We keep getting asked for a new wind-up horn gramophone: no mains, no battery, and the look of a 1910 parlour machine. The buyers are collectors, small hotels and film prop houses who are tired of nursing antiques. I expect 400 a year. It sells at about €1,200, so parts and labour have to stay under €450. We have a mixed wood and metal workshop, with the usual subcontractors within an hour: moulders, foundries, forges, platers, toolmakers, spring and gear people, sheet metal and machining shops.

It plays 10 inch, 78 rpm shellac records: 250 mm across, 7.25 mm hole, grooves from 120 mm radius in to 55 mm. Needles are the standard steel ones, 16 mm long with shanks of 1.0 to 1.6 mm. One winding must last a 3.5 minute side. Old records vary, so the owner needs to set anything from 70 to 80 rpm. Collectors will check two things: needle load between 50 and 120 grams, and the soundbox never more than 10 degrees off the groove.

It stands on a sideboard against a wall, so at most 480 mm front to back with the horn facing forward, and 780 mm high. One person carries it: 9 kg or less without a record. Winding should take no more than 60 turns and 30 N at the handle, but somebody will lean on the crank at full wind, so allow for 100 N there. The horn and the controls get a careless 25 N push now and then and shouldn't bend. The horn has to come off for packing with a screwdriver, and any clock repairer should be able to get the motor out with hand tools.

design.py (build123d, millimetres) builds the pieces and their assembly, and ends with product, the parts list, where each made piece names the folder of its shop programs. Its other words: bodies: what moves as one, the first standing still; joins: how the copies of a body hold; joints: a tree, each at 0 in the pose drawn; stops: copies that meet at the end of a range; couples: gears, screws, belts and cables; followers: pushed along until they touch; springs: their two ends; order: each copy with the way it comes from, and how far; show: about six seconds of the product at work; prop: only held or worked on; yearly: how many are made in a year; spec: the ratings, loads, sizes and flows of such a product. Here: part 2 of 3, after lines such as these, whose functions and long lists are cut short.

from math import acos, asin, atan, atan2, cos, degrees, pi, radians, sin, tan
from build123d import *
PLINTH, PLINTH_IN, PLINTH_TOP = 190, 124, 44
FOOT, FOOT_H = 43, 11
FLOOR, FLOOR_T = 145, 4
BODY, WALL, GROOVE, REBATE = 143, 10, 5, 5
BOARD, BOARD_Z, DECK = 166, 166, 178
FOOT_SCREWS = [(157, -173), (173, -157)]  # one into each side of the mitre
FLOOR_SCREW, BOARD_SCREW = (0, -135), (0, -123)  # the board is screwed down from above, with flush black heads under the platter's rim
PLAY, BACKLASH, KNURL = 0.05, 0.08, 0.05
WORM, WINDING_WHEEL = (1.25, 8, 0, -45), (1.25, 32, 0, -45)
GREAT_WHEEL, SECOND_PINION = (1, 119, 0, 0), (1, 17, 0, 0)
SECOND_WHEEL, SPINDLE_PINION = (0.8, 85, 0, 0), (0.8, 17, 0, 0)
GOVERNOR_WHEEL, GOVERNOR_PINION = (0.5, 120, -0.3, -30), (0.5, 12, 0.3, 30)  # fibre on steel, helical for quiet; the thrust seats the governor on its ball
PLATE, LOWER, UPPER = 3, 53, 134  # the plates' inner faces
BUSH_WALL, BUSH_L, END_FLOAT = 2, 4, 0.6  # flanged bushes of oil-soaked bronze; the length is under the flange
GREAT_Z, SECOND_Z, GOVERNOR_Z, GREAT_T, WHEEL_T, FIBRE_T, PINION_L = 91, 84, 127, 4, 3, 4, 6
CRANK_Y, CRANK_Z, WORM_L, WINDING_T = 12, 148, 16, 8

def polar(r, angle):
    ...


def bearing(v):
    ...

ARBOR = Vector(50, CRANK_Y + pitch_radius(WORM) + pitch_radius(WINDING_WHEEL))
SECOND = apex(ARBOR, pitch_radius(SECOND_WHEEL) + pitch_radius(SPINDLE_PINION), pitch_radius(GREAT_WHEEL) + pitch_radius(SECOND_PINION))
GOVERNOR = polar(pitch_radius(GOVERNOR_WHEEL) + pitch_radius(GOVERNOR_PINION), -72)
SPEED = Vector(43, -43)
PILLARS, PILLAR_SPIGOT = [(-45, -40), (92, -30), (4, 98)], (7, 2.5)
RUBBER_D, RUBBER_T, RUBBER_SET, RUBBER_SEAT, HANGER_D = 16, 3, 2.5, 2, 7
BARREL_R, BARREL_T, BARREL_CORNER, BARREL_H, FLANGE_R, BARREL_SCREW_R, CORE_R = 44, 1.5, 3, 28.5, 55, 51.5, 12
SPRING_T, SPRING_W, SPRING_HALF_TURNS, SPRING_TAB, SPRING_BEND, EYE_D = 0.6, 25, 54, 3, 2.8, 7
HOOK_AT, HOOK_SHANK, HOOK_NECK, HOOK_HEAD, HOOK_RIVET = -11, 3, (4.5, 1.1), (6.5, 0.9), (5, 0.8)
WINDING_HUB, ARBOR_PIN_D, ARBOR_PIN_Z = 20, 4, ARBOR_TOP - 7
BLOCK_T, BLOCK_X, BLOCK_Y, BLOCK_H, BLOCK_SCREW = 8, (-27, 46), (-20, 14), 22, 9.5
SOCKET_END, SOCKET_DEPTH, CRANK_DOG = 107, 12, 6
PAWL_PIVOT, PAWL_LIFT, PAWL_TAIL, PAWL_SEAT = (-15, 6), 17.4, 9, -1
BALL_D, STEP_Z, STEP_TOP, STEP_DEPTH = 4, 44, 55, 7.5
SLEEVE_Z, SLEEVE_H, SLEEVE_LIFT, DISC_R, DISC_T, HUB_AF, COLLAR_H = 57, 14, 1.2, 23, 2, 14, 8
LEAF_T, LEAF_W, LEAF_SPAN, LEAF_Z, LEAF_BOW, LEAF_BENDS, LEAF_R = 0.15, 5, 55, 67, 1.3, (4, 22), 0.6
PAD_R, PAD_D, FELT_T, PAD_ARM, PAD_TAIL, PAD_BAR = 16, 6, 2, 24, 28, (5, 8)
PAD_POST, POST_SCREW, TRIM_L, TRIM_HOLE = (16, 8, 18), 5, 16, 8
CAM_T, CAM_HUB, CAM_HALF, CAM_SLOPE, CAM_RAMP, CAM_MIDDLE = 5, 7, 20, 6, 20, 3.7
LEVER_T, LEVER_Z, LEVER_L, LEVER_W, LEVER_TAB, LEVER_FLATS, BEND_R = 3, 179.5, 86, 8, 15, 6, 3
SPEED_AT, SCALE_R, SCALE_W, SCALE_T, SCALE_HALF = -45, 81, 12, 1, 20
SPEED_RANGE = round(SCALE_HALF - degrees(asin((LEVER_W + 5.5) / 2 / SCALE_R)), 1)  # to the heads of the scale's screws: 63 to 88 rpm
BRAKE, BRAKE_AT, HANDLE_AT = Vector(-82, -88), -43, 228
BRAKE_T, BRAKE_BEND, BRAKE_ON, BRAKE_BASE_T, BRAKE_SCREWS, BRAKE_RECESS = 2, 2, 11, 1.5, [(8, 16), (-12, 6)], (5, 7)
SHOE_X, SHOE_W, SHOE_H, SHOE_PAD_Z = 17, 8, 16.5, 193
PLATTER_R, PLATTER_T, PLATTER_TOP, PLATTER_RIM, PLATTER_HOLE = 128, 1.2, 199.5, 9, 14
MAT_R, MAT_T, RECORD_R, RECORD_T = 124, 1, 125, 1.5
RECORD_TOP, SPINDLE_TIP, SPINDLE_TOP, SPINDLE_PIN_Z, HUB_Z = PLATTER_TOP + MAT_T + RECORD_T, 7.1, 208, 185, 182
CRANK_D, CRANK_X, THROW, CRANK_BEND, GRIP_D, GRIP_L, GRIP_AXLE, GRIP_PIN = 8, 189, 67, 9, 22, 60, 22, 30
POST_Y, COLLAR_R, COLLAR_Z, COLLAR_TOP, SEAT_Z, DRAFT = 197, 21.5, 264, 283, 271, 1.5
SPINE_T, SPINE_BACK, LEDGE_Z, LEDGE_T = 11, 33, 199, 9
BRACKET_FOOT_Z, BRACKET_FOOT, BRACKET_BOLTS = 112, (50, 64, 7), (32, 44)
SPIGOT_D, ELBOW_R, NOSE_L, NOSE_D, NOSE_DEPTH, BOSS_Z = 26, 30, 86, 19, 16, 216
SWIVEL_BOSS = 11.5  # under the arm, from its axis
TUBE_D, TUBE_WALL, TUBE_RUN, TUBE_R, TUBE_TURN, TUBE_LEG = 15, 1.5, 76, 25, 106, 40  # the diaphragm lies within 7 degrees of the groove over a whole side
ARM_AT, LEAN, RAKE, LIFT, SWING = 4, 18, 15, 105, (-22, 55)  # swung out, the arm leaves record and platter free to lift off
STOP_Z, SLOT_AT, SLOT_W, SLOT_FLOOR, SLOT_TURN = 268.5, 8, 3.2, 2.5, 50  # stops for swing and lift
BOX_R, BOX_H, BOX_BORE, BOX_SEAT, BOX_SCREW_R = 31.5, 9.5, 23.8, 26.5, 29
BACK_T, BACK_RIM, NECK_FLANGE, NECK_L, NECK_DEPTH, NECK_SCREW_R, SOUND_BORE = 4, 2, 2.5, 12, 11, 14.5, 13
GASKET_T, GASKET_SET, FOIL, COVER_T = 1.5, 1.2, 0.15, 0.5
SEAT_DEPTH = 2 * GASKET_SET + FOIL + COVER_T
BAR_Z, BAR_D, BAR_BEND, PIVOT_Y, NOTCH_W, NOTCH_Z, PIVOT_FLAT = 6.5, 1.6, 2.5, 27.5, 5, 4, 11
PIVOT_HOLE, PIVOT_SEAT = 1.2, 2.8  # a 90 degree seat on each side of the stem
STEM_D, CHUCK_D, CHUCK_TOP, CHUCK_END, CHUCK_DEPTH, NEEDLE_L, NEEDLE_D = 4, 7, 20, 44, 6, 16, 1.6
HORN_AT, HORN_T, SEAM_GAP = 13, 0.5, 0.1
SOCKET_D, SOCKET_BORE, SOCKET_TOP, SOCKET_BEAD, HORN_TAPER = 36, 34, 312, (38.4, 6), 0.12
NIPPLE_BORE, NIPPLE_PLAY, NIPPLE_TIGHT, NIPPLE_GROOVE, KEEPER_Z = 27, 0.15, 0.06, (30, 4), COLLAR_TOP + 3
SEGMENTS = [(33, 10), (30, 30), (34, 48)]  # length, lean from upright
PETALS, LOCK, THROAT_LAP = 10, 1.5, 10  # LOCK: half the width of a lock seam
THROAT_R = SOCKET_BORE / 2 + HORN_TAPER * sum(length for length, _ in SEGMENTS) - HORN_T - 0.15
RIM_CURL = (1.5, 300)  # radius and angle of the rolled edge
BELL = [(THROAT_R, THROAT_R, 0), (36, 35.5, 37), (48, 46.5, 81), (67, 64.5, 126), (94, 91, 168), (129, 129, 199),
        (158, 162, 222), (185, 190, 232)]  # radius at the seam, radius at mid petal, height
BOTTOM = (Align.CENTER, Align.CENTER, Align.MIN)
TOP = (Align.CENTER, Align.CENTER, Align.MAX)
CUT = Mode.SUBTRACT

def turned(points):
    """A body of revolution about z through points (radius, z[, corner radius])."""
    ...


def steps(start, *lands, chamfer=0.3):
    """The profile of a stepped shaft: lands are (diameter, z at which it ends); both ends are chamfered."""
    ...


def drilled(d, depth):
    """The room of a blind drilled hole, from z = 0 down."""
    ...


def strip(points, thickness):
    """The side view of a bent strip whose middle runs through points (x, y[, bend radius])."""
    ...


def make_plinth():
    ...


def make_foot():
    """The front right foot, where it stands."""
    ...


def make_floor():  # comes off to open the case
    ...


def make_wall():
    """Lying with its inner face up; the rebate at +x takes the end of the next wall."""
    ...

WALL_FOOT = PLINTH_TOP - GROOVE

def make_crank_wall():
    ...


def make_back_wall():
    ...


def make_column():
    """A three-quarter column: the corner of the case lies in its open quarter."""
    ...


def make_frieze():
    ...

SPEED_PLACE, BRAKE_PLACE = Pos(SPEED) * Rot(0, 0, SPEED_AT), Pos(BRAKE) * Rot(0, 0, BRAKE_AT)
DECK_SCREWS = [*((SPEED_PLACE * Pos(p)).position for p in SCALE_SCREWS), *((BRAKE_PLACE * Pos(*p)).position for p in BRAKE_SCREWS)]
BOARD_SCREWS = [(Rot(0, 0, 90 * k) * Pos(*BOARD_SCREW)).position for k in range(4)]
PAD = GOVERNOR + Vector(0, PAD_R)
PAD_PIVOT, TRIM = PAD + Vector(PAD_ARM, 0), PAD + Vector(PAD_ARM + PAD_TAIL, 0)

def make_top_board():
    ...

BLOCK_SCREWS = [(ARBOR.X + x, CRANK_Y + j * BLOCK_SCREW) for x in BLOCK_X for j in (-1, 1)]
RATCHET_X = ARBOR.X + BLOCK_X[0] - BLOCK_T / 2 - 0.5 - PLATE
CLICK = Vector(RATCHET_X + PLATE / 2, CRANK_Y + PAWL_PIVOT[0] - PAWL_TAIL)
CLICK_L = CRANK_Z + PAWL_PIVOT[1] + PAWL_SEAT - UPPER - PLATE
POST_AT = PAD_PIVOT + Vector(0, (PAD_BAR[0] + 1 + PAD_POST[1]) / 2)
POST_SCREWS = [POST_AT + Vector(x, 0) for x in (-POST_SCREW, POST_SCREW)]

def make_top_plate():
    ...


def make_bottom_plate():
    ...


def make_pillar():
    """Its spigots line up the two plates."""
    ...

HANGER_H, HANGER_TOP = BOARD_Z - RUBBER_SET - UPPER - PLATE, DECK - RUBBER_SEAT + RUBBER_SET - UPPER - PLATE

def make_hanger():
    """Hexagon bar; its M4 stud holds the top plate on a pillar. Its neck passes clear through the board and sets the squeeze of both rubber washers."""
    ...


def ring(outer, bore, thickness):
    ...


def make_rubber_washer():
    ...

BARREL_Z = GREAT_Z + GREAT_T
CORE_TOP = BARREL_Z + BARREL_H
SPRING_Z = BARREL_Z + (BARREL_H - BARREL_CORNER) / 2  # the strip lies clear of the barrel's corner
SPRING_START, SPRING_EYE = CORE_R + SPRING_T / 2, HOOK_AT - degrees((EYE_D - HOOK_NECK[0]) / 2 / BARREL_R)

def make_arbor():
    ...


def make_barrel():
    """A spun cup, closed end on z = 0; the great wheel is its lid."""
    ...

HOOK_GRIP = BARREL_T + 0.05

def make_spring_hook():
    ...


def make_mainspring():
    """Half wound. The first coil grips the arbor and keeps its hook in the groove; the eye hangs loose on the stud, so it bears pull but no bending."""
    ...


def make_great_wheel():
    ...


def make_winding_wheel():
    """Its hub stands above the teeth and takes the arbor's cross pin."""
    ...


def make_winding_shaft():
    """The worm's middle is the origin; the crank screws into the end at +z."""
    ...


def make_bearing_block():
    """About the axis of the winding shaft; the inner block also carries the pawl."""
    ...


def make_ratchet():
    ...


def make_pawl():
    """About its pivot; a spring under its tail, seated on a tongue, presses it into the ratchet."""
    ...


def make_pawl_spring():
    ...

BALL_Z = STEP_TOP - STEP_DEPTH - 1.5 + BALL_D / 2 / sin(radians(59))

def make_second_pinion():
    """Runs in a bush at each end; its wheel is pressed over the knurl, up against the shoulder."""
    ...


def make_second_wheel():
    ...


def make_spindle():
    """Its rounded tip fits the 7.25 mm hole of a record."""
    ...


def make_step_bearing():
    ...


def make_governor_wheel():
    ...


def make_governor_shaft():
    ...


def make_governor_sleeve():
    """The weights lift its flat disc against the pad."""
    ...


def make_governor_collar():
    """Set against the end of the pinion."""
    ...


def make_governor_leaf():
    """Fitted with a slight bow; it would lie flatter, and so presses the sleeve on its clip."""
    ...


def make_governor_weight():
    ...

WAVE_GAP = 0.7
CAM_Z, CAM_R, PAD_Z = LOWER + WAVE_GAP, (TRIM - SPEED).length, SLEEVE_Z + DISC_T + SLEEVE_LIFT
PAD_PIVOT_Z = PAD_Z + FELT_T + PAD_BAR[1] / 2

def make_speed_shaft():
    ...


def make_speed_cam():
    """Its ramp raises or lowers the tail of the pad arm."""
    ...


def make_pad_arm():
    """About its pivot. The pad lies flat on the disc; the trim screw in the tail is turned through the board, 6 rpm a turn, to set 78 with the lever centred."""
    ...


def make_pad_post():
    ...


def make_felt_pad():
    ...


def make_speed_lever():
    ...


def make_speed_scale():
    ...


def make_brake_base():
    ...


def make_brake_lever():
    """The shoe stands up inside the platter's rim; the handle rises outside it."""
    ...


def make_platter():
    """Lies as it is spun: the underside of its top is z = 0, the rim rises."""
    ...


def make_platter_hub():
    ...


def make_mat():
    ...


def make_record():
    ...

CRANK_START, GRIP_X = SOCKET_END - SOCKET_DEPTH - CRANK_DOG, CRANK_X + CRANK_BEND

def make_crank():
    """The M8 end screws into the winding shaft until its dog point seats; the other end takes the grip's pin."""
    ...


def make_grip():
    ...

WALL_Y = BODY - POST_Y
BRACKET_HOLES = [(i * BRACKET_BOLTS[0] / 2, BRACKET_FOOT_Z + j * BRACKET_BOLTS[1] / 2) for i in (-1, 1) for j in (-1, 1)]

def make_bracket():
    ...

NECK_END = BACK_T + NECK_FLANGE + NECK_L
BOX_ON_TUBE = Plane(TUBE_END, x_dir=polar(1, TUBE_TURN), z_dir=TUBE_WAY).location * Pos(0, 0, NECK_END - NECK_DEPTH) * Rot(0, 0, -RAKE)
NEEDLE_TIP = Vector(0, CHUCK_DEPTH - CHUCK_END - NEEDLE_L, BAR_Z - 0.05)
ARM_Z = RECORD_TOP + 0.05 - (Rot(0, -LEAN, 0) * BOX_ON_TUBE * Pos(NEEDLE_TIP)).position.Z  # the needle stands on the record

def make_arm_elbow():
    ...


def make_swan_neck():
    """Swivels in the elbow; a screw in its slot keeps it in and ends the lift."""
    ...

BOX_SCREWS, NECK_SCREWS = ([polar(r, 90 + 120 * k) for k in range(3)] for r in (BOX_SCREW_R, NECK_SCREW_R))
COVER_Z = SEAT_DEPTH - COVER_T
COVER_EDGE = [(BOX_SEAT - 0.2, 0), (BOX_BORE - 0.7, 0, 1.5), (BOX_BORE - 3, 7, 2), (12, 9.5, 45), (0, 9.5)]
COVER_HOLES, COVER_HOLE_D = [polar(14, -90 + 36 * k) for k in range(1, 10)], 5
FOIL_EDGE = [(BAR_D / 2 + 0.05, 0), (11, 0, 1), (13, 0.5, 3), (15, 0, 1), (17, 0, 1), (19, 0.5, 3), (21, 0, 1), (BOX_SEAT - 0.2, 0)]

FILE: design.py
def make_soundbox_ring():
    with BuildPart() as part:
        add(turned([(BOX_SEAT, 0), (BOX_R, 0), (BOX_R, BOX_H, 0.8), (BOX_BORE, BOX_H), (BOX_BORE, SEAT_DEPTH), (BOX_SEAT, SEAT_DEPTH)]))
        with Locations((0, -BOX_R, NOTCH_Z)):  # the needle bar's notch, and a flat for each pivot
            Box(NOTCH_W, 20, BOX_H, align=BOTTOM, mode=CUT)
        with Locations((0, -BOX_R, NOTCH_Z)), GridLocations(2 * PIVOT_FLAT + 20, 0, 2, 1):
            Box(20, 2 * (BOX_R - PIVOT_Y + 2.5), BOX_H, align=BOTTOM, mode=CUT)
        with Locations(Pos(0, -PIVOT_Y, BAR_Z) * Rot(0, 90, 0)):  # M3
            Cylinder(1.5, 2 * PIVOT_FLAT, mode=CUT)
        with Locations(*[Pos(p) * Rot(180, 0, 0) for p in BOX_SCREWS]):  # M2
            Hole(1, 5.5)
            add(drilled(1.6, 7), mode=CUT)
    return part.part


def make_soundbox_back():
    with BuildPart() as part:
        add(turned([(SOUND_BORE / 2, 0), (SOUND_BORE / 2, -BACK_T), (20, -BACK_T), (25, -BACK_RIM), (BOX_R, -BACK_RIM), (BOX_R, 0)]))
        with Locations(*BOX_SCREWS):
            Hole(1.1)
        with Locations(*NECK_SCREWS):  # M2
            Hole(1)
    return part.part


def make_soundbox_neck():
    flange = -BACK_T - NECK_FLANGE
    with BuildPart() as part:
        add(turned([(SOUND_BORE / 2, -BACK_T), (18, -BACK_T), (18, flange, 1), (12.3, flange), (10.7, -NECK_END, 0.8), (TUBE_D / 2 + PLAY, -NECK_END),
                    (TUBE_D / 2 + PLAY, NECK_DEPTH - NECK_END), (SOUND_BORE / 2, NECK_DEPTH - NECK_END)]))
        with Locations(*[Pos(p.X, p.Y, -BACK_T) for p in NECK_SCREWS]):
            Hole(1.1, NECK_FLANGE)
        with Locations(Pos(12, 0, NECK_DEPTH / 2 - NECK_END) * Rot(0, 90, 0)):  # M3
            Hole(1.5, 12)
    return part.part


def dished(edge, thickness):
    """A round pressing whose underside follows edge."""
    with BuildPart() as part:
        with BuildSketch(Plane.XZ):
            add(strip([(r, z + thickness / 2, *rest) for r, z, *rest in edge], thickness))
        revolve()
    return part.part


def make_soundbox_cover():
    with BuildPart() as part:
        add(dished(COVER_EDGE, COVER_T))
        with BuildSketch():  # sound holes, and the slot for the needle bar
            with Locations(*COVER_HOLES):
                Circle(COVER_HOLE_D / 2)
            Circle(4)
            SlotCenterPoint((0, -11), (0, 0), NOTCH_W)
        extrude(amount=20, mode=CUT)
    return part.part


def make_diaphragm():
    return dished(FOIL_EDGE, FOIL)


def make_gasket():
    return ring(2 * BOX_SEAT - 0.4, 2 * BOX_BORE - 1, GASKET_T)


THUMB_Y, BAR_DEPTH = CHUCK_END - CHUCK_DEPTH / 2, 4.5


def make_needle_chuck():
    """Rocks without play on two cone points and takes needles of 1.0 to 1.6; z is the distance from the middle of the soundbox."""
    with BuildPart() as part:
        add(turned(steps(CHUCK_TOP, (STEM_D, CHUCK_END - CHUCK_DEPTH), (CHUCK_D, CHUCK_END))))
        with Locations((0, 0, CHUCK_END)):
            add(drilled(NEEDLE_D + 0.1, CHUCK_DEPTH), mode=CUT)
        with Locations(Pos(0, 0, CHUCK_TOP) * Rot(180, 0, 0)):
            add(drilled(BAR_D + 0.05, BAR_DEPTH + 0.3), mode=CUT)
        with PolarLocations(STEM_D / 2, 2), Locations(Pos(0, 0, PIVOT_Y) * Rot(0, 90, 0)):
            CounterSinkHole(PIVOT_HOLE / 2, PIVOT_SEAT / 2, STEM_D, 90)
        with Locations(Pos(0, CHUCK_D / 2, THUMB_Y) * Rot(-90, 0, 0)):  # M2.5
            Hole(1.25)
    return part.part


def make_needle_bar():  # its M1.6 end passes through the diaphragm
    with BuildPart() as part:
        with BuildLine(Plane.YZ):
            FilletPolyline((0, -0.5), (0, BAR_Z), (-CHUCK_TOP - BAR_DEPTH, BAR_Z), radius=BAR_BEND)
        with BuildSketch(Plane.XY.offset(-0.5)):
            Circle(BAR_D / 2)
        sweep()
    return part.part


THUMB_L = 6


def make_thumb_screw():
    """M2.5, with a knurled head; its tip is z = 0."""
    with BuildPart() as part:
        add(turned([(0, 0), (0.9, 0), (1.25, 0.35), (1.25, THUMB_L - 1.5), (0.9, THUMB_L - 1.5), (0.9, THUMB_L), (3.2, THUMB_L), (3.5, THUMB_L + 0.3),
                    (3.5, THUMB_L + 2.5), (0, THUMB_L + 2.5)]))
    return part.part


# ---------------------------------------------------------------- horn

def make_horn_nipple():  # pressed into the collar; the horn swivels on it, kept by a screw in its groove
    r, top, (floor, wide) = (SOCKET_BORE - NIPPLE_PLAY) / 2, SOCKET_TOP - 1, NIPPLE_GROOVE
    bore, tight, low, high = NIPPLE_BORE / 2, (SOCKET_BORE + NIPPLE_TIGHT) / 2, KEEPER_Z - wide / 2, KEEPER_Z + wide / 2
    with BuildPart() as part:
        add(turned([(bore, SEAT_Z), (tight - 0.4, SEAT_Z), (tight, SEAT_Z + 1), (tight, COLLAR_TOP - 0.5), (r, COLLAR_TOP - 0.5), (r, low), (floor / 2, low),
                    (floor / 2, high), (r, high), (r, top - 3), (r - 1.5, top), (bore, top)]))
    return part.part


def make_horn_socket():
    r, bore, bead, high = SOCKET_D / 2, SOCKET_BORE / 2, SOCKET_BEAD[0] / 2, COLLAR_TOP + SOCKET_BEAD[1]
    with BuildPart() as part:
        add(turned([(bore, COLLAR_TOP + 1), (bore + 1, COLLAR_TOP), (bead, COLLAR_TOP), (bead, high, 1), (r, high), (r, SOCKET_TOP), (bore, SOCKET_TOP)]))
        with Locations(Pos(0, bead, KEEPER_Z) * Rot(-90, 0, 0)):  # M3
            Hole(1.5, 4)
    return part.part


def segment_cone(k):
    """Elbow segment k about z, leaning toward +x: its inner radius at z = 0 and the planes of its two seams."""
    def seam(z, tilt, gap, mitre):
        return Plane(Pos(0, 0, z + gap - mitre * (r + HORN_TAPER * z) * HORN_TAPER / (1 + HORN_TAPER**2) / cos(radians(tilt)) ** 2) * Rot(0, tilt, 0))

    (length, lean), last = SEGMENTS[k], len(SEGMENTS) - 1
    r = SOCKET_BORE / 2 + HORN_TAPER * sum(s[0] for s in SEGMENTS[:k])
    below, above = (SEGMENTS[k - 1][1] - lean) / 2 if k else -lean, (SEGMENTS[min(k + 1, last)][1] - lean) / 2
    return r, seam(0, below, SEAM_GAP / 2, k > 0), seam(length, above, -SEAM_GAP / 2, k < last)


def elbow_segment(k):
    (r, lower, upper), end = segment_cone(k), SEGMENTS[k][0] + 10
    with BuildPart() as part:
        add(turned([(r + HORN_TAPER * z + wall, z) for z, wall in ((-10, 0), (-10, HORN_T), (end, HORN_T), (end, 0))]))
        split(bisect_by=lower)
        split(bisect_by=upper, keep=Keep.BOTTOM)
        Box(50, SEAM_GAP, 100, align=(Align.MIN, Align.CENTER, Align.CENTER), mode=CUT)  # the welded seam down its front
    return part.part


def make_first_segment():
    return elbow_segment(0)


def make_second_segment():
    return elbow_segment(1)


def make_third_segment():
    return elbow_segment(2)


PETAL_PLACE = Pos(THROAT_R, 0) * Rot(0, -degrees(atan2(BELL[-1][2], BELL[-1][1] - THROAT_R)), 0)
LAYER = HORN_T + SEAM_GAP
# A lock seam is four layers thick. Each strip of its two hooks: side of the petal, from and to across the seam, lowest and highest layer
HOOKS = [(1, LOCK - HORN_T, LOCK, 0, 2), (1, LAYER - LOCK, LOCK - HORN_T, 2, 2),
         (-1, LOCK + SEAM_GAP, LOCK + LAYER, 0, 3), (-1, HORN_T - LOCK, LOCK + SEAM_GAP, 3, 3), (-1, -LOCK, HORN_T - LOCK, 1, 3), (-1, HORN_T - LOCK, LOCK - LAYER, 1, 1)]


def petal_section(u, across, low=0, high=0, curl=None):
    """The cut along a petal, u from -1 to 1 across it: the tail that laps into the elbow, flare, brim and, with a curl, the rolled edge."""
    plane = Plane.XZ.rotated((0, 0, 180 / PETALS * u)).offset(-across)
    rows = [Vector(mid + (seam - mid) * u * u, z) for seam, mid, z in BELL]
    flare, brim, sides = Edge.make_spline(rows[:-1]), bearing(rows[-1] - rows[-2]), []
    for depth in (-LAYER * high, HORN_T - LAYER * low):
        body = [rows[0] + Vector(depth, 0), *(flare.position_at(k / 8) + flare.tangent_at(k / 8).cross(Vector(0, 0, depth)) for k in range(1, 9))]
        edges = [Edge.make_line(body[0] - Vector(HORN_TAPER, 1) * THROAT_LAP, body[0]), Edge.make_spline(body), Edge.make_line(body[-1], rows[-1] + polar(depth, brim - 90))]
        if curl:
            edges.append(Edge.make_three_point_arc(*(rows[-1] + polar(curl[0], brim - 90) + polar(curl[0] - depth, brim + 90 - curl[1] * k / 2) for k in range(3))))
        sides.append(edges)
    inner, outer = sides
    ends = [Edge.make_line(inner[0] @ 0, outer[0] @ 0), Edge.make_line(inner[-1] @ 1, outer[-1] @ 1)]
    return PETAL_PLACE.inverse() * plane.location * Face(Wire(inner + outer + ends))


def petal_sheet(start, curl):
    """The petal between its seams, with the land that lies under the lock."""
    with BuildPart() as part:
        loft([petal_section(k / 3 - 1, start - (start + LOCK) * k / 6, curl=curl) for k in range(7)])
        loft([petal_section(1, across, curl=curl) for across in (-LOCK, LOCK - HORN_T)], ruled=True)
    return part.part


def make_petal():
    """Lies with its chord along x and its inner face up; hooks and rim are closed once the ten stand together on a form."""
    with BuildPart() as part:
        add(petal_sheet(LOCK + LAYER, RIM_CURL))
        for side, start, end, *layers in HOOKS:
            loft([petal_section(side, across, *layers) for across in (start, end)], ruled=True)
    return part.part


# ---------------------------------------------------------------- standard parts

def pan_screw(d, length):
    across, high = {2: (4, 1.6), 2.9: (5.5, 2.4), 3: (5.6, 2.4), 4: (8, 3.1)}[d]
    tip = [(0.3, -length), (d / 2, 0.8 * d - length)] if d == 2.9 else [(d / 2, -length)]
    with BuildPart() as part:
        add(turned([(0, -length), *tip, (d / 2, 0), (across / 2, 0), (across / 2, high, high / 2), (0, high)]))
        with Locations(Pos(0, 0, high), Pos(0, 0, high) * Rot(0, 0, 90)):
            Box(0.9 * d, 0.2 * d, high / 2, align=TOP, mode=CUT)
    return part.part


def cap_screw(d, length, head, key):
    with BuildPart() as part:
        add(turned([(0, -length), (d / 2, -length), (d / 2, 0), (head / 2, 0), (head / 2, d), (0, d)]))
        with BuildSketch(Plane.XY.offset(d)):
            RegularPolygon(key / 2, 6, major_radius=False)
        extrude(amount=-d / 2, mode=CUT)
    return part.part


def sunk_screw(d, length, head, point=0):
    tip = [(0.15, -length), (d / 2, point - length)] if point else [(d / 2, -length)]
    return turned([(0, -length), *tip, (d / 2, (d - head) / 2), (head / 2, 0), (0, 0)])


def set_screw(d, length, *tip):
    return turned([(0, -length), *(tip or [(0.38 * d, -length), (d / 2, 0.12 * d - length)]), (d / 2, 0), (0, 0)])


def nut(d, flats, high):
    with BuildPart() as part:
        with BuildSketch():
            RegularPolygon(flats / 2, 6, major_radius=False)
            Circle(d / 2, mode=CUT)
        extrude(amount=high)
    return part.part


def shoulder_screw(d, length, head, size, threaded):
    """From the shoulder at z = 0 up to the head; the thread points down."""
    r, top = d / 2 - 0.02, length + 0.75 * d
    return turned([(0, -threaded), (size / 2, -threaded), (size / 2, 0), (r, 0), (r, length), (head / 2, length), (head / 2, top), (0, top)])


def spring_pin(d, length):
    return ring(d + 0.04, 0.6 * d, length)


def bush(bore):
    """The flange stands on z = 0."""
    r = bore / 2 + BUSH_WALL
    return turned([(bore / 2, -BUSH_L), (r + 0.02, -BUSH_L), (r + 0.02, 0), (r + BUSH_WALL, 0), (r + BUSH_WALL, BUSH_WALL), (bore / 2, BUSH_WALL)])


def e_clip():
    with BuildPart() as part:
        add(ring(9, 4, 0.7))
        Box(9, 3.4, 2, align=(Align.MIN, Align.CENTER, Align.CENTER), mode=CUT)
    return part.part


# ---------------------------------------------------------------- where the pieces stand

def on(place, z=0, turn=0):
    x, y = tuple(place)[:2]
    return Pos(x, y, z) * Rot(0, 0, turn)


def facing_gap(gear, line):
    """The turn that shows a gap to a tooth which points at the gear along line."""
    return line + 180 + 180 / gear[1]


FLIP, ALONG_X = Rot(180, 0, 0), Rot(0, 90, 0)
SIDES = [Rot(0, 0, 90 * k) for k in range(4)]  # front, right, back, left
WALL_PLACE = Plane((0, -BODY, WALL_FOOT), x_dir=(-1, 0, 0), z_dir=(0, 1, 0)).location
BARREL_PLACE = on(ARBOR, 0, 90)
HOOK_PLACE = BARREL_PLACE * Rot(0, 0, HOOK_AT) * Pos(BARREL_R + BARREL_T - HOOK_GRIP, 0, SPRING_Z) * ALONG_X

BARREL_SCREWS = [BARREL_PLACE * Rot(0, 0, HOOK_AT + 45 + 90 * k) * Pos(BARREL_SCREW_R, 0, BARREL_Z + BARREL_T) for k in range(4)]
GOVERNOR_PLACE = on(GOVERNOR, 0, bearing(PAD - GOVERNOR) + 180)

LEAVES = [GOVERNOR_PLACE * Rot(0, 0, 120 * k) * Pos(HUB_AF / 2, 0, LEAF_Z + LEAF_SPAN / 2) * ALONG_X for k in range(3)]
RATCHET_PLACE = Pos(RATCHET_X, CRANK_Y, CRANK_Z) * Plane.YZ.location
GRIP_PLACE = Pos(GRIP_X, CRANK_Y, CRANK_Z + THROW) * ALONG_X
POST = Pos(0, POST_Y)
ARM = POST * Rot(0, 0, ARM_AT)
SWAN = ARM * Pos(0, NOSE_DEPTH - NOSE_L, ARM_Z) * Rot(0, -LEAN, 0)
BOX = SWAN * BOX_ON_TUBE
HORN, node = [], Vector(0, 0, SOCKET_TOP)
for length, lean in SEGMENTS:
    HORN.append(POST * Rot(0, 0, HORN_AT - 90) * Pos(node) * Rot(0, lean, 0))
    node += Vector(sin(radians(lean)), 0, cos(radians(lean))) * length
PETAL_PLACES = [HORN[-1] * Pos(0, 0, SEGMENTS[-1][0]) * Rot(0, 0, 360 / PETALS * (k + 0.5)) * PETAL_PLACE for k in range(PETALS)]

if __name__ == "__main__":
    plinth, foot, wall, column, frieze, petal = make_plinth(), make_foot(), make_wall(), make_column(), make_frieze(), make_petal()
    pillar, hanger, rubber, block, pad = make_pillar(), make_hanger(), make_rubber_washer(), make_bearing_block(), make_felt_pad()
    leaf, weight, gasket = make_governor_leaf(), make_governor_weight(), make_gasket()
    wood_25, wood_16 = (sunk_screw(3.5, length, 7, 4.2) for length in (25, 16))
    m2x3, m2x6, m3x5, m4x10, deck_screw = (pan_screw(*size) for size in ((2, 3), (2, 6), (3, 5), (4, 10), (2.9, 9.5)))
    m4x25, m3x4, m4_nut, m4_washer, small_nut = sunk_screw(4, 25, 9), set_screw(3, 4), nut(4, 7, 5), ring(9, 4.3, 0.8), nut(1.6, 3.2, 1.3)
    pivot, m3x25, step, ball = set_screw(3, 10, (0.25, -10), (1.5, -8.75)), cap_screw(3, 25, 5.5, 2.5), make_step_bearing(), Sphere(BALL_D / 2)
    bolts = [POST * Pos(x, WALL_Y, z) * Rot(-90, 0, 0) for x, z in BRACKET_HOLES]
    assembly = Compound(children=[
        *[side * plinth for side in SIDES],  # Plinth
        *[side * foot for side in SIDES],  # Foot
        *[side * Pos(*p) * FLIP * wood_25 for side in SIDES for p in FOOT_SCREWS],  # Foot screw
        Pos(0, 0, FOOT_H) * FLIP * make_floor(),  # Floor-1
        *[side * Pos(*FLOOR_SCREW, FOOT_H - FLOOR_T) * FLIP * wood_16 for side in SIDES],  # Floor screw
        *[side * WALL_PLACE * wall for side in SIDES[::3]],  # Wall
        SIDES[1] * WALL_PLACE * make_crank_wall(),  # Crank wall-1
        SIDES[2] * WALL_PLACE * make_back_wall(),  # Back wall-1
        *[side * Pos(-BODY, -BODY, PLINTH_TOP) * column for side in SIDES],  # Column
        *[side * frieze for side in SIDES],  # Frieze
        Location() * make_top_board(),  # Top board-1
        *[on(p, DECK) * wood_25 for p in BOARD_SCREWS],  # Board screw
        Pos(0, 0, LOWER - PLATE) * make_bottom_plate(),  # Bottom plate-1
        Pos(0, 0, UPPER) * make_top_plate(),  # Top plate-1
        *[on(p, LOWER) * pillar for p in PILLARS],  # Pillar
        *[on(p, LOWER - PLATE) * FLIP * m4_washer for p in PILLARS],  # Pillar washer
        *[on(p, LOWER - PLATE - 0.8) * FLIP * m4x10 for p in PILLARS],  # Pillar screw
        *[on(p, UPPER + PLATE) * hanger for p in PILLARS],  # Hanger
        *[on(p, z - (RUBBER_T - RUBBER_SET) / 2) * rubber for z in (BOARD_Z - RUBBER_SET, DECK - RUBBER_SEAT) for p in PILLARS],  # Rubber washer
        *[on(p, UPPER + PLATE + HANGER_TOP) * ring(12, 4.3, 1) for p in PILLARS],  # Motor washer
        *[on(p, UPPER + PLATE + HANGER_TOP + 1) * m4x10 for p in PILLARS],  # Motor bolt
        Pos(0, 0, UPPER + PLATE) * bush(8),  # Spindle bush-1
        on(GOVERNOR, UPPER + PLATE) * bush(4),  # Governor bush-1
        *[on(SECOND, z) * bush(5) for z in (LOWER, UPPER + PLATE)],  # Second bush
        BARREL_PLACE * make_arbor(),  # Arbor-1
        BARREL_PLACE * Pos(0, 0, SPRING_Z) * make_mainspring(),  # Mainspring-1
        BARREL_PLACE * on((0, 0), CORE_TOP, HOOK_AT) * FLIP * make_barrel(),  # Barrel-1
        HOOK_PLACE * make_spring_hook(),  # Spring hook-1
        BARREL_PLACE * on((0, 0), GREAT_Z, HOOK_AT) * make_great_wheel(),  # Great wheel-1
        *[place * m3x5 for place in BARREL_SCREWS],  # Barrel screw
        BARREL_PLACE * Pos(0, 0, CRANK_Z) * make_winding_wheel(),  # Winding wheel-1
        BARREL_PLACE * Pos(-WINDING_HUB / 2, 0, ARBOR_PIN_Z) * ALONG_X * spring_pin(ARBOR_PIN_D, WINDING_HUB),  # Arbor pin-1
        Pos(ARBOR.X, CRANK_Y, CRANK_Z) * ALONG_X * Rot(0, 0, facing_gap(WORM, -90)) * make_winding_shaft(),  # Winding shaft-1
        *[Pos(ARBOR.X + x, CRANK_Y, CRANK_Z) * block for x in BLOCK_X],  # Bearing block
        *[on(p, UPPER + PLATE + BLOCK_H) * m3x25 for p in BLOCK_SCREWS],  # Block screw
        RATCHET_PLACE * make_ratchet(),  # Ratchet-1
        RATCHET_PLACE * Pos(*PAWL_PIVOT) * make_pawl(),  # Pawl-1
        RATCHET_PLACE * Pos(*PAWL_PIVOT, PLATE + 0.5) * FLIP * shoulder_screw(4, 4, 7, 3, 7),  # Pawl screw-1
        on(CLICK, UPPER) * spring_pin(4, 14),  # Spring guide-1
        on(CLICK, UPPER + PLATE) * make_pawl_spring(),  # Pawl spring-1
        on(SECOND, 0, facing_gap(SECOND_PINION, line := bearing(SECOND - ARBOR)) + (line - 90 - HOOK_AT) * GREAT_WHEEL[1] / SECOND_PINION[1]) * make_second_pinion(),  # Second pinion-1
        on(SECOND, SECOND_Z, facing_gap(SECOND_WHEEL, bearing(SECOND)) + bearing(SECOND) * SPINDLE_PINION[1] / SECOND_WHEEL[1]) * make_second_wheel(),  # Second wheel-1
        *[on(p) * step for p in ((0, 0), GOVERNOR)],  # Step bearing
        *[on(p, BALL_Z) * ball for p in ((0, 0), GOVERNOR)],  # Ball
        Location() * make_spindle(),  # Spindle-1
        on((0, 0), GOVERNOR_Z, bearing(GOVERNOR)) * make_governor_wheel(),  # Governor wheel-1
        on(GOVERNOR, 0, facing_gap(GOVERNOR_PINION, bearing(GOVERNOR))) * make_governor_shaft(),  # Governor shaft-1
        GOVERNOR_PLACE * Pos(0, 0, SLEEVE_Z) * make_governor_sleeve(),  # Governor sleeve-1
        on(GOVERNOR, SLEEVE_Z - 0.7) * e_clip(),  # Clip-1
        GOVERNOR_PLACE * on((0, 0), LEAF_Z + LEAF_SPAN, -90) * make_governor_collar(),  # Governor collar-1
        GOVERNOR_PLACE * Pos(PLAY / 2 - 7, 0, LEAF_Z + LEAF_SPAN) * Rot(0, -90, 0) * m3x4,  # Set screw-1
        *[place * leaf for place in LEAVES],  # Governor leaf
        *[place * Pos(0, 0, LEAF_BOW + LEAF_T) * weight for place in LEAVES],  # Governor weight
        *[place * Pos(0, 0, LEAF_BOW) * FLIP * m2x6 for place in LEAVES],  # Weight screw
        *[place * Pos(x * LEAF_SPAN / 2, 0, LEAF_T) * m2x3 for x in (-1, 1) for place in LEAVES],  # Leaf screw
        SPEED_PLACE * make_speed_shaft(),  # Speed shaft-1
        on(SPEED, LOWER + 0.1) * ring(12, 6.4, 0.5),  # Speed washer-1
        on(SPEED, CAM_Z, bearing(TRIM - SPEED)) * make_speed_cam(),  # Speed cam-1
        on(POST_AT, LOWER) * make_pad_post(),  # Pad post-1
        *[on(p, LOWER - PLATE) * FLIP * pan_screw(3, 8) for p in POST_SCREWS],  # Post screw
        on(PAD_PIVOT, PAD_PIVOT_Z) * make_pad_arm(),  # Pad arm-1
        on(POST_AT, PAD_PIVOT_Z) * Pos(0, -PAD_POST[1] / 2) * Rot(90, 0, 0) * shoulder_screw(4, PAD_BAR[0] + 1, 7, 3, 7),  # Pad pivot-1
        on(TRIM, CAM_Z + CAM_MIDDLE + TRIM_L + 0.02) * turned([(0, -TRIM_L), (1.5, -TRIM_L, 1.4), (1.5, 0), (2.75, 0), (2.75, 2), (0, 2)]),  # Trim screw-1
        on(PAD, PAD_Z) * pad,  # Felt pad-1
        SPEED_PLACE * Pos(0, 0, LEVER_Z) * make_speed_lever(),  # Speed lever-1
        on(SPEED, LEVER_Z + LEVER_T) * ring(12, 4.3, 1),  # Lever washer-1
        on(SPEED, LEVER_Z + LEVER_T + 1) * m4x10,  # Lever screw-1
        SPEED_PLACE * Pos(0, 0, DECK) * make_speed_scale(),  # Speed scale-1
        *[on(p, DECK + t) * deck_screw for p, t in zip(DECK_SCREWS, (SCALE_T, SCALE_T, BRAKE_BASE_T, BRAKE_BASE_T))],  # Deck screw
        BRAKE_PLACE * Pos(0, 0, DECK) * make_brake_base(),  # Brake base-1
        BRAKE_PLACE * Pos(0, 0, DECK + BRAKE_BASE_T) * make_brake_lever(),  # Brake lever-1
        on(BRAKE, DECK + BRAKE_BASE_T + BRAKE_T + 0.1) * ring(9, 4.3, 0.5),  # Brake washer-1
        on(BRAKE, DECK + BRAKE_BASE_T + BRAKE_T + WAVE_GAP) * m4x10,  # Brake screw-1
        on(BRAKE, DECK) * FLIP * m4_nut,  # Brake nut-1
        BRAKE_PLACE * Pos(SHOE_X, 0, SHOE_PAD_Z) * Rot(90, 0, 0) * pad,  # Felt pad-2
        Pos(-8, 0, SPINDLE_PIN_Z) * ALONG_X * spring_pin(3, 16),  # Cross pin-1
        Location() * make_platter_hub(),  # Platter hub-1
        Pos(0, 0, PLATTER_TOP - PLATTER_T) * FLIP * make_platter(),  # Platter-1
        Pos(0, 0, PLATTER_TOP) * make_mat(),  # Mat-1
        Pos(0, 0, RECORD_TOP - RECORD_T) * make_record(),  # Record-1
        Pos(0, CRANK_Y, CRANK_Z) * make_crank(),  # Crank-1
        GRIP_PLACE * make_grip(),  # Grip-1
        GRIP_PLACE * Pos(0, 0, GRIP_AXLE) * shoulder_screw(6, GRIP_PIN, 10, 5, 9.5),  # Grip pin-1
        POST * make_bracket(),  # Bracket-1
        *[place * Pos(0, 0, BRACKET_FOOT[2] - 0.6) * m4x25 for place in bolts],  # Bracket bolt
        *[place * Pos(0, 0, -WALL - 0.8) * m4_washer for place in bolts],  # Bracket washer
        *[place * Pos(0, 0, -WALL - 0.8) * FLIP * m4_nut for place in bolts],  # Bracket nut
        POST * Pos(0, 11.5, STOP_Z) * Rot(-90, 0, 0) * spring_pin(3, 20),  # Stop pin-1
        POST * Pos(0, 0, BOSS_Z - 17.5) * FLIP * set_screw(5, 20, (1.75, -20), (1.75, -17.5), (2.5, -17.5)),  # Arm pivot-1
        POST * Pos(0, 0, LEDGE_Z + LEDGE_T) * nut(5, 8, 2.5),  # Pivot nut-1
        ARM * make_arm_elbow(),  # Arm elbow-1
        ARM * Pos(0, NOSE_DEPTH - NOSE_L - SLOT_AT, ARM_Z - SWIVEL_BOSS) * FLIP * m3x5,  # Swivel screw-1
        SWAN * make_swan_neck(),  # Swan neck-1
        BOX * make_soundbox_neck(),  # Soundbox neck-1
        BOX * Pos(TUBE_D / 2 + 4, 0, NECK_DEPTH / 2 - NECK_END) * ALONG_X * m3x4,  # Set screw-2
        BOX * make_soundbox_back(),  # Soundbox back-1
        BOX * make_soundbox_ring(),  # Soundbox ring-1
        *[BOX * on(p, z) * FLIP * m2x6 for screws, z in ((BOX_SCREWS, -BACK_RIM), (NECK_SCREWS, -BACK_T - NECK_FLANGE)) for p in screws],  # Soundbox screw
        *[BOX * Pos(0, 0, z) * gasket for z in (GASKET_SET - GASKET_T, GASKET_SET + FOIL)],  # Gasket
        BOX * Pos(0, 0, GASKET_SET) * make_diaphragm(),  # Diaphragm-1
        BOX * Pos(0, 0, COVER_Z) * make_soundbox_cover(),  # Soundbox cover-1
        BOX * Pos(0, 0, BAR_Z) * Rot(90, 0, 0) * make_needle_chuck(),  # Needle chuck-1
        BOX * make_needle_bar(),  # Needle bar-1
        *[BOX * Pos(0, 0, z) * small_nut for z in (GASKET_SET + FOIL, GASKET_SET - 1.3)],  # Diaphragm nut

        *[BOX * Pos(side * ((STEM_D - PIVOT_SEAT) / 2 + 10.25), -PIVOT_Y, BAR_Z) * Rot(0, side * 90, 0) * pivot for side in (1, -1)],  # Bar pivot

        BOX * Pos(0, -THUMB_Y, NEEDLE_TIP.Z + NEEDLE_D / 2) * make_thumb_screw(),  # Thumb screw-1
        BOX * Pos(NEEDLE_TIP) * Rot(-90, 0, 0) * turned([(0, 0), (0.08, 0), (NEEDLE_D / 2, 7), (NEEDLE_D / 2, NEEDLE_L), (0, NEEDLE_L)]),  # Needle-1
        POST * make_horn_nipple(),  # Horn nipple-1
        POST * make_horn_socket(),  # Horn socket-1
        POST * Pos(0, SOCKET_BEAD[0] / 2, KEEPER_Z) * Rot(-90, 0, 0) * pan_screw(3, 4),  # Horn screw-1
        HORN[0] * make_first_segment(),  # First segment-1
        HORN[1] * make_second_segment(),  # Second segment-1
        HORN[2] * make_third_segment(),  # Third segment-1
        *[place * petal for place in PETAL_PLACES],  # Petal
    ])


def made(material, finish, *names, **more):
    return {name: {"folder": name.lower().replace(" ", "_"), "material": material, "finish": finish, **more} for name in names}


def copies(name, last, first=1):
    return [f"{name}-{k}" for k in range(first, last + 1)]


def ones(*names):
    return [name if name[-1].isdigit() else f"{name}-1" for name in names]


def put(what, way=None, travel=30, **more):
    """A step of assembly: one copy, a group, or a list of copies that don't touch."""
    what = [what] if isinstance(what, str) else what
    return {"put": [name if name[0] == "@" else ones(name)[0] for name in what], **({"from": list(way), "travel": travel} if way else {}), **more}


def way(place, x=0, y=0, z=0):
    return list((place * Pos(x, y, z)).position - place.position)


def point(place, x=0, y=0, z=0):
    return list((place * Pos(x, y, z)).position)


def thread(male, d, pitch, start, end):
    return [{"male": male, "d": d, "pitch": pitch, "from": start, "to": end}]


def hinge(name, carrier, at, axis, **more):
    return {"name": name, "type": "hinge", "on": carrier, "moves": name, "at": list(at), "axis": list(axis), **more}


def mesh(follows, drive, gear, driver, between, sign=-1):
    return {"follows": follows, "drive": drive, "ratio": sign * driver[1] / gear[1], "between": ones(*between)}


UP, DOWN, BLACK, BRIGHT = (0, 0, 1), (0, 0, -1), "black paint", "chrome"
WALLS, HORN_PARTS = ones("Wall-1", "Crank wall", "Back wall", "Wall-2"), ones("Horn socket", "First segment", "Second segment", "Third segment")
BOX_OUT, BOX_IN, BELL_OUT = way(BOX, z=1), way(BOX, z=-1), way(HORN[-1], z=1)
PAD_DROP = round(degrees(SLEEVE_LIFT / (PAD_ARM + PAD_D / 2)), 1)

product = {
    "name": "Wind-up horn gramophone",
    "yearly": 400,
    "pieces": {
        **made("beech", BLACK, "Foot", "Column", "Frieze", "Grip"),
        **made("plywood", BLACK, "Plinth", "Floor", "Wall", "Crank wall", "Back wall", "Top board"),
        **made("mild steel S235", "zinc steel", "Bottom plate", "Top plate", "Pad arm", "Speed cam"),
        **made("mild steel S235", "steel", "Ratchet", "Pawl"),
        **made("mild steel S235", "zinc steel", "Platter hub", set=True),
        **made("mild steel S235", "steel", "Spring hook", set=True),
        **made("free-cutting steel 11SMnPb30", "steel", "Speed shaft"),
        **made("free-cutting steel 11SMnPb30", "steel", "Pillar", threads=thread(False, 4, 0.7, [0, 0, UPPER - LOWER + PILLAR_SPIGOT[1]], [0, 0, UPPER - LOWER + PILLAR_SPIGOT[1] - 10])),
        **made("free-cutting steel 11SMnPb30", "steel", "Hanger", threads=thread(True, 4, 0.7, [0, 0, -10], [0, 0, -2])),
        **made("steel C45", "steel", "Second pinion", "Spindle", "Governor shaft"),
        **made("steel C45", "steel", "Winding shaft", threads=thread(False, 8, 1.25, [0, 0, SOCKET_END - ARBOR.X], [0, 0, SOCKET_END - ARBOR.X - SOCKET_DEPTH - 2])),
        **made("alloy steel 42CrMo4", "steel", "Arbor"),
        **made("steel DC01", "steel", "Barrel"),
        **made("steel DC01", "nickel", "Speed scale", "Brake base"),
        **made("structural steel S355", "nickel", "Speed lever", "Brake lever"),
        **made("spring steel", "steel", "Mainspring", "Governor leaf", flexible=True),
        **made("spring steel", "steel", "Pawl spring"),
        **made("brass C260", "brass", "Great wheel", "Second wheel"),
        **made("phenolic laminate", "brown plastic", "Governor wheel"),
        **made("phosphor bronze", "bronze", "Winding wheel"),
        **made("brass C360", "brass", "Bearing block", "Step bearing", "Governor sleeve", "Governor collar", "Governor weight", "Pad post", "Horn nipple"),
        **made("rubber NR", "black rubber", "Rubber washer", "Gasket"),
        **made("felt", "dark red felt", "Felt pad", "Mat"),
        **made("alloy steel 42CrMo4", BRIGHT, "Crank", threads=thread(True, 8, 1.25, [CRANK_START + CRANK_DOG, 0, 0], [SOCKET_END + 2, 0, 0])),
        **made("stainless steel 304", "polished stainless steel", "Horn socket", "First segment", "Second segment", "Third segment"),
        **made("stainless steel 304", "polished stainless steel", "Petal", set=True),
        **made("aluminium A356", "aluminium", "Bracket", threads=thread(False, 5, 0.8, [0, 0, LEDGE_Z], [0, 0, LEDGE_Z + LEDGE_T])),
        **made("brass CC754S", BRIGHT, "Arm elbow"),
        **made("brass C260", BRIGHT, "Swan neck"),
        **made("aluminium 6061-T6", "polished aluminium", "Soundbox neck", "Soundbox back", "Soundbox ring"),
        **made("aluminium 5052-H32", "polished aluminium", "Platter", "Soundbox cover"),
        **made("aluminium 1050-H14", "aluminium", "Diaphragm", flexible=True),
        **made("brass C260", "brass", "Needle bar"),
        **made("brass C360", "nickel", "Needle chuck", threads=thread(False, 2.5, 0.45, [0, CHUCK_D / 2, THUMB_Y], [0, 0, THUMB_Y])),
        **made("free-cutting steel 11SMnPb30", "nickel", "Thumb screw", threads=thread(True, 2.5, 0.45, [0, 0, 0], [0, 0, THUMB_L - 1.5])),
        **{name: {"bought": size} for name, size in {
            "Foot screw": "WOOD 3.5x25", "Floor screw": "WOOD 3.5x16", "Deck screw": "TAPPING 2.9x9.5",
            "Pillar screw": "ISO7045 M4x10", "Pillar washer": "ISO7089 M4", "Motor bolt": "ISO7045 M4x10", "Barrel screw": "ISO7045 M3x5", "Block screw": "ISO4762 M3x25",
            "Weight screw": "ISO7045 M2x6", "Leaf screw": "ISO7045 M2x3", "Lever screw": "ISO7045 M4x10", "Set screw": "ISO4026 M3x4",
            "Swivel screw": "ISO7045 M3x5", "Brake screw": "ISO7045 M4x10", "Soundbox screw": "ISO7045 M2x6", "Bracket bolt": "ISO10642 M4x25",
            "Bracket washer": "ISO7089 M4", "Speed washer": "DIN137 M6", "Brake washer": "DIN137 M4", "Brake nut": "ISO10511 M4",
            "Bracket nut": "ISO10511 M4", "Pivot nut": "ISO4035 M5", "Diaphragm nut": "ISO4032 M1.6", "Clip": "DIN6799 4", "Ball": "BALL 4",
            "Post screw": "ISO7045 M3x8", "Horn screw": "ISO7045 M3x4"}.items()},
        "Board screw": {"bought": "WOOD 3.5x25", "finish": BLACK},
        **{name: {"bought": "large washer ISO 7093 M4", "material": "steel", "finish": "zinc steel"} for name in ("Motor washer", "Lever washer")},
        **{name: {"bought": f"oil-impregnated flanged bush {d} x {d + 2 * BUSH_WALL} x {BUSH_L + BUSH_WALL}", "material": "sintered bronze", "finish": "bronze"}
           for name, d in (("Spindle bush", 8), ("Second bush", 5), ("Governor bush", 4))},
        **{name: {"bought": f"slotted spring pin ISO 8752 {size}", "material": "spring steel", "finish": "blackened steel"}
           for name, size in (("Arbor pin", "4 x 20"), ("Cross pin", "3 x 16"), ("Stop pin", "3 x 20"), ("Spring guide", "4 x 14"))},
        "Pawl screw": {"bought": "shoulder screw 4 x 4, M3", "material": "steel", "finish": "blackened steel", "threads": thread(True, 3, 0.5, [0, 0, 0], [0, 0, -7])},
        "Pad pivot": {"bought": "shoulder screw 4 x 6, M3", "material": "steel", "finish": "blackened steel", "threads": thread(True, 3, 0.5, [0, 0, 0], [0, 0, -7])},
        "Trim screw": {"bought": "oval point screw M3 x 16 with nylon locking patch", "material": "steel", "finish": "steel", "threads": thread(True, 3, 0.5, [0, 0, 0], [0, 0, 1.5 - TRIM_L])},
        "Grip pin": {"bought": "shoulder screw 6 x 30, M5", "material": "steel", "finish": "blackened steel", "threads": thread(True, 5, 0.8, [0, 0, 0], [0, 0, -9.5])},
        "Arm pivot": {"bought": "dog point set screw M5 x 20", "material": "steel", "finish": "steel", "threads": thread(True, 5, 0.8, [0, 0, 0], [0, 0, -17.5])},
        "Bar pivot": {"bought": "cone point set screw M3 x 10", "material": "steel", "finish": "steel", "threads": thread(True, 3, 0.5, [0, 0, 0], [0, 0, -8.75])},
        "Needle": {"bought": "hardened steel gramophone needle 1.6 x 16", "material": "steel", "finish": "steel", "grams": 0.2},
        "Record": {"bought": "10 inch shellac record, 78 rpm", "material": "shellac", "finish": "black plastic", "grams": 160, "prop": True},
    },
    "bodies": {
        "case": ones("Top board"),
        "crank": ones("Winding shaft", "Ratchet", "Crank", "Grip pin"),  # turned backward, the crank unscrews and comes out
        "grip": ones("Grip"),
        "pawl": ones("Pawl"),
        "arbor": ones("Arbor", "Winding wheel", "Arbor pin"),
        "barrel": ones("Barrel", "Great wheel", "Mainspring", "Spring hook") + copies("Barrel screw", 4),  # the spring's inner end goes with the arbor
        "second": ones("Second pinion", "Second wheel"),
        "platter": ones("Spindle", "Governor wheel", "Cross pin-1", "Platter hub", "Platter", "Mat", "Record"),
        "governor": ones("Governor shaft", "Governor collar", "Set screw-1", "Clip") + copies("Governor leaf", 3) + copies("Governor weight", 3)
        + copies("Weight screw", 3) + copies("Leaf screw", 3),
        "sleeve": ones("Governor sleeve") + copies("Leaf screw", 6, 4),
        "speed": ones("Speed shaft", "Speed cam", "Speed lever", "Lever washer", "Lever screw"),
        "pad": ones("Pad arm", "Felt pad-1", "Trim screw"),
        "brake": ones("Brake lever", "Felt pad-2"),
        "arm": ones("Arm elbow", "Swivel screw"),
        "soundbox": ones("Swan neck", "Soundbox neck", "Set screw-2", "Soundbox back", "Soundbox ring", "Soundbox cover", "Diaphragm", "Needle chuck", "Needle bar",
                         "Thumb screw", "Needle") + copies("Soundbox screw", 6) + copies("Gasket", 2) + copies("Bar pivot", 2) + copies("Diaphragm nut", 2),
        "horn": HORN_PARTS + ones("Horn screw") + copies("Petal", PETALS),
    },
    # Thread-locking compound holds the motor's screws and bolts, the lever screw, grip pin, swivel screw, bar pivots and diaphragm nuts; not listed
    "joins": [
        *([f"{name}-{k + 1}", f"{name}-{(k + 1) % 4 + 1}", "glue"] for name in ("Plinth", "Frieze") for k in range(4)),
        *([WALLS[k], other, "glue"] for k in range(4) for other in (WALLS[k - 1], f"Plinth-{k + 1}", f"Frieze-{k + 1}", f"Column-{k + 1}")),
        *([*ones(a, b), "press"] for a, b in (("Step bearing-1", "Bottom plate"), ("Step bearing-2", "Bottom plate"), ("Ratchet", "Winding shaft"), ("Second wheel", "Second pinion"),
                                              ("Governor wheel", "Spindle"), ("Arbor pin", "Arbor"), ("Cross pin-1", "Spindle"), ("Stop pin", "Bracket"),
                                              ("Spindle bush", "Top plate"), ("Governor bush", "Top plate"), ("Second bush-1", "Bottom plate"), ("Second bush-2", "Top plate"),
                                              ("Spring guide", "Top plate"), ("Speed cam", "Speed shaft"), ("Horn nipple", "Bracket"))),
        *([*ones(a, b), "glue"] for a, b in (("Felt pad-1", "Pad arm"), ("Felt pad-2", "Brake lever"), ("Mat", "Platter"))),
        ["Spring hook-1", "Barrel-1", "stake"], ["Platter hub-1", "Platter-1", "stake"],
        ["Platter hub-1", "Cross pin-1", "rests"], ["Record-1", "Mat-1", "rests"], ["Needle bar-1", "Needle chuck-1", "solder"],
        *([a, b, "weld"] for a, b in zip(HORN_PARTS, HORN_PARTS[1:])),  # TIG, ground and polished
        *([f"Petal-{k + 1}", other, "solder"] for k in range(PETALS) for other in (HORN_PARTS[-1], f"Petal-{(k + 1) % PETALS + 1}")),  # soft solder, in the locks and the lap
    ],
    "joints": [
        hinge("crank", "case", (ARBOR.X, CRANK_Y, CRANK_Z), (-1, 0, 0), holds_by=ones("Pawl", "Ratchet")),
        hinge("grip", "crank", point(GRIP_PLACE), (1, 0, 0)),
        hinge("pawl", "case", point(RATCHET_PLACE, *PAWL_PIVOT), (1, 0, 0), range=[-0.2, PAWL_LIFT]),
        hinge("arbor", "case", point(on(ARBOR, UPPER)), DOWN),  # it gains 11.5 turns on the barrel at most, then the spring is tight
        hinge("barrel", "case", point(on(ARBOR, BARREL_Z)), DOWN),
        hinge("second", "case", point(on(SECOND, UPPER)), DOWN),
        hinge("platter", "case", (0, 0, UPPER), DOWN),
        hinge("governor", "case", point(on(GOVERNOR, UPPER)), DOWN),
        # The sleeve's lift with the lever centred; over the scale the pad stops it at 0.5 to 1.9
        hinge("sleeve", "governor", point(on(GOVERNOR, SLEEVE_Z)), UP, type="slide", range=[0, SLEEVE_LIFT], holds_by="load"),
        hinge("speed", "case", point(on(SPEED, UPPER)), UP, range=[-SPEED_RANGE, SPEED_RANGE], holds_by=ones("Speed washer", "Speed shaft")),
        hinge("pad", "case", point(on(PAD_PIVOT, PAD_PIVOT_Z)), (0, -1, 0), range=[-1.9, PAD_DROP]),
        hinge("brake", "case", point(on(BRAKE, DECK + BRAKE_BASE_T)), DOWN, range=[0, BRAKE_ON], holds_by=ones("Brake washer", "Brake lever")),
        hinge("arm", "case", (0, POST_Y, COLLAR_Z), UP, range=[a - ARM_AT for a in SWING]),
        hinge("soundbox", "arm", point(SWAN), way(SWAN, y=-1), range=[0, LIFT], holds_by="hand"),
        hinge("horn", "case", (0, POST_Y, COLLAR_TOP), UP),
    ],
    "stops": [{"joint": joint, "at": at, "between": ones(*between)} for joint, at, *between in (
        ("speed", SPEED_RANGE, "Speed lever", "Deck screw-1"), ("speed", -SPEED_RANGE, "Speed lever", "Deck screw-2"),
        ("pawl", PAWL_LIFT, "Pawl", "Spring guide"), ("brake", 0, "Brake lever", "Deck screw-3"), ("brake", BRAKE_ON, "Felt pad-2", "Platter"),
        ("sleeve", 0, "Governor sleeve", "Clip"), ("sleeve", SLEEVE_LIFT, "Governor sleeve", "Felt pad-1"),
        ("pad", PAD_DROP, "Felt pad-1", "Governor sleeve"), *(("arm", a - ARM_AT, "Arm elbow", "Stop pin") for a in SWING),
        ("soundbox", 0, "Needle", "Record"), ("soundbox", LIFT, "Swan neck", "Swivel screw"))],
    "couples": [
        mesh("arbor", "crank", WINDING_WHEEL, WORM, ("Winding wheel", "Winding shaft"), 1),
        mesh("second", "barrel", SECOND_PINION, GREAT_WHEEL, ("Second pinion", "Great wheel")),
        mesh("platter", "second", SPINDLE_PINION, SECOND_WHEEL, ("Spindle", "Second wheel")),
        mesh("governor", "platter", GOVERNOR_PINION, GOVERNOR_WHEEL, ("Governor shaft", "Governor wheel")),
    ],
    "followers": [{"joint": "pawl", "between": ones("Pawl", "Ratchet"), "toward": -1}, {"joint": "pad", "between": ones("Trim screw", "Speed cam"), "toward": -1}],
    "springs": [
        {"copy": "Mainspring-1", "from": ["arbor", point(BARREL_PLACE, SPRING_START - SPRING_BEND - SPRING_TAB, -SPRING_BEND, SPRING_Z)],
         "to": ["barrel", point(BARREL_PLACE, BARREL_R - SPRING_T / 2, 0, SPRING_Z)]},
        {"copy": "Pawl spring-1", "from": ["case", point(on(CLICK, UPPER + PLATE))], "to": ["pawl", point(on(CLICK, UPPER + PLATE + CLICK_L))]},
        *({"copy": f"Governor leaf-{k + 1}", "from": ["governor", point(place, -LEAF_SPAN / 2)], "to": ["sleeve", point(place, LEAF_SPAN / 2)]} for k, place in enumerate(LEAVES)),
    ],
    "order": [
        put("Plinth-1"), *(put(f"Plinth-{k}", UP, 40) for k in (2, 3, 4)),
        put(copies("Foot", 4), DOWN), put(copies("Foot screw", 8), DOWN),
        *(put(name, UP, 130) for name in WALLS), put(copies("Column", 4), UP, 120), *(put(name, UP) for name in copies("Frieze", 4)),
        {"group": "barrel", "steps": [put("Barrel"), put("Spring hook", path=[way(HOOK_PLACE, z=-10), [0, 0, -30]]), put("Mainspring", in_place="wound"),
                                      put("Arbor", DOWN, 80), put("Great wheel", DOWN, 55), put(copies("Barrel screw", 4), UP, 35)]},
        {"group": "second", "steps": [put("Second pinion"), put("Second wheel", DOWN, 45)]},
        {"group": "spindle", "steps": [put("Spindle"), put("Governor wheel", UP, 85)]},
        *({"group": f"weight {k + 1}", "steps": [put(f"Governor leaf-{k + 1}"), put(f"Governor weight-{k + 1}", way(place, z=1), 10),
                                                 put(f"Weight screw-{k + 1}", way(place, z=-1), 10)]} for k, place in enumerate(LEAVES)),
        {"group": "governor", "steps": [
            put("Governor shaft"), put("Governor collar", DOWN, 80), put("Set screw-1", way(GOVERNOR_PLACE, x=-1), 10), put("Governor sleeve", DOWN), put("Clip", (-1, 0, 0), 10),
            *(put(what, way(place, z=1), 15) for k, place in enumerate(LEAVES) for what in (f"@weight {k + 1}", [f"Leaf screw-{k + 1}", f"Leaf screw-{k + 4}"]))]},
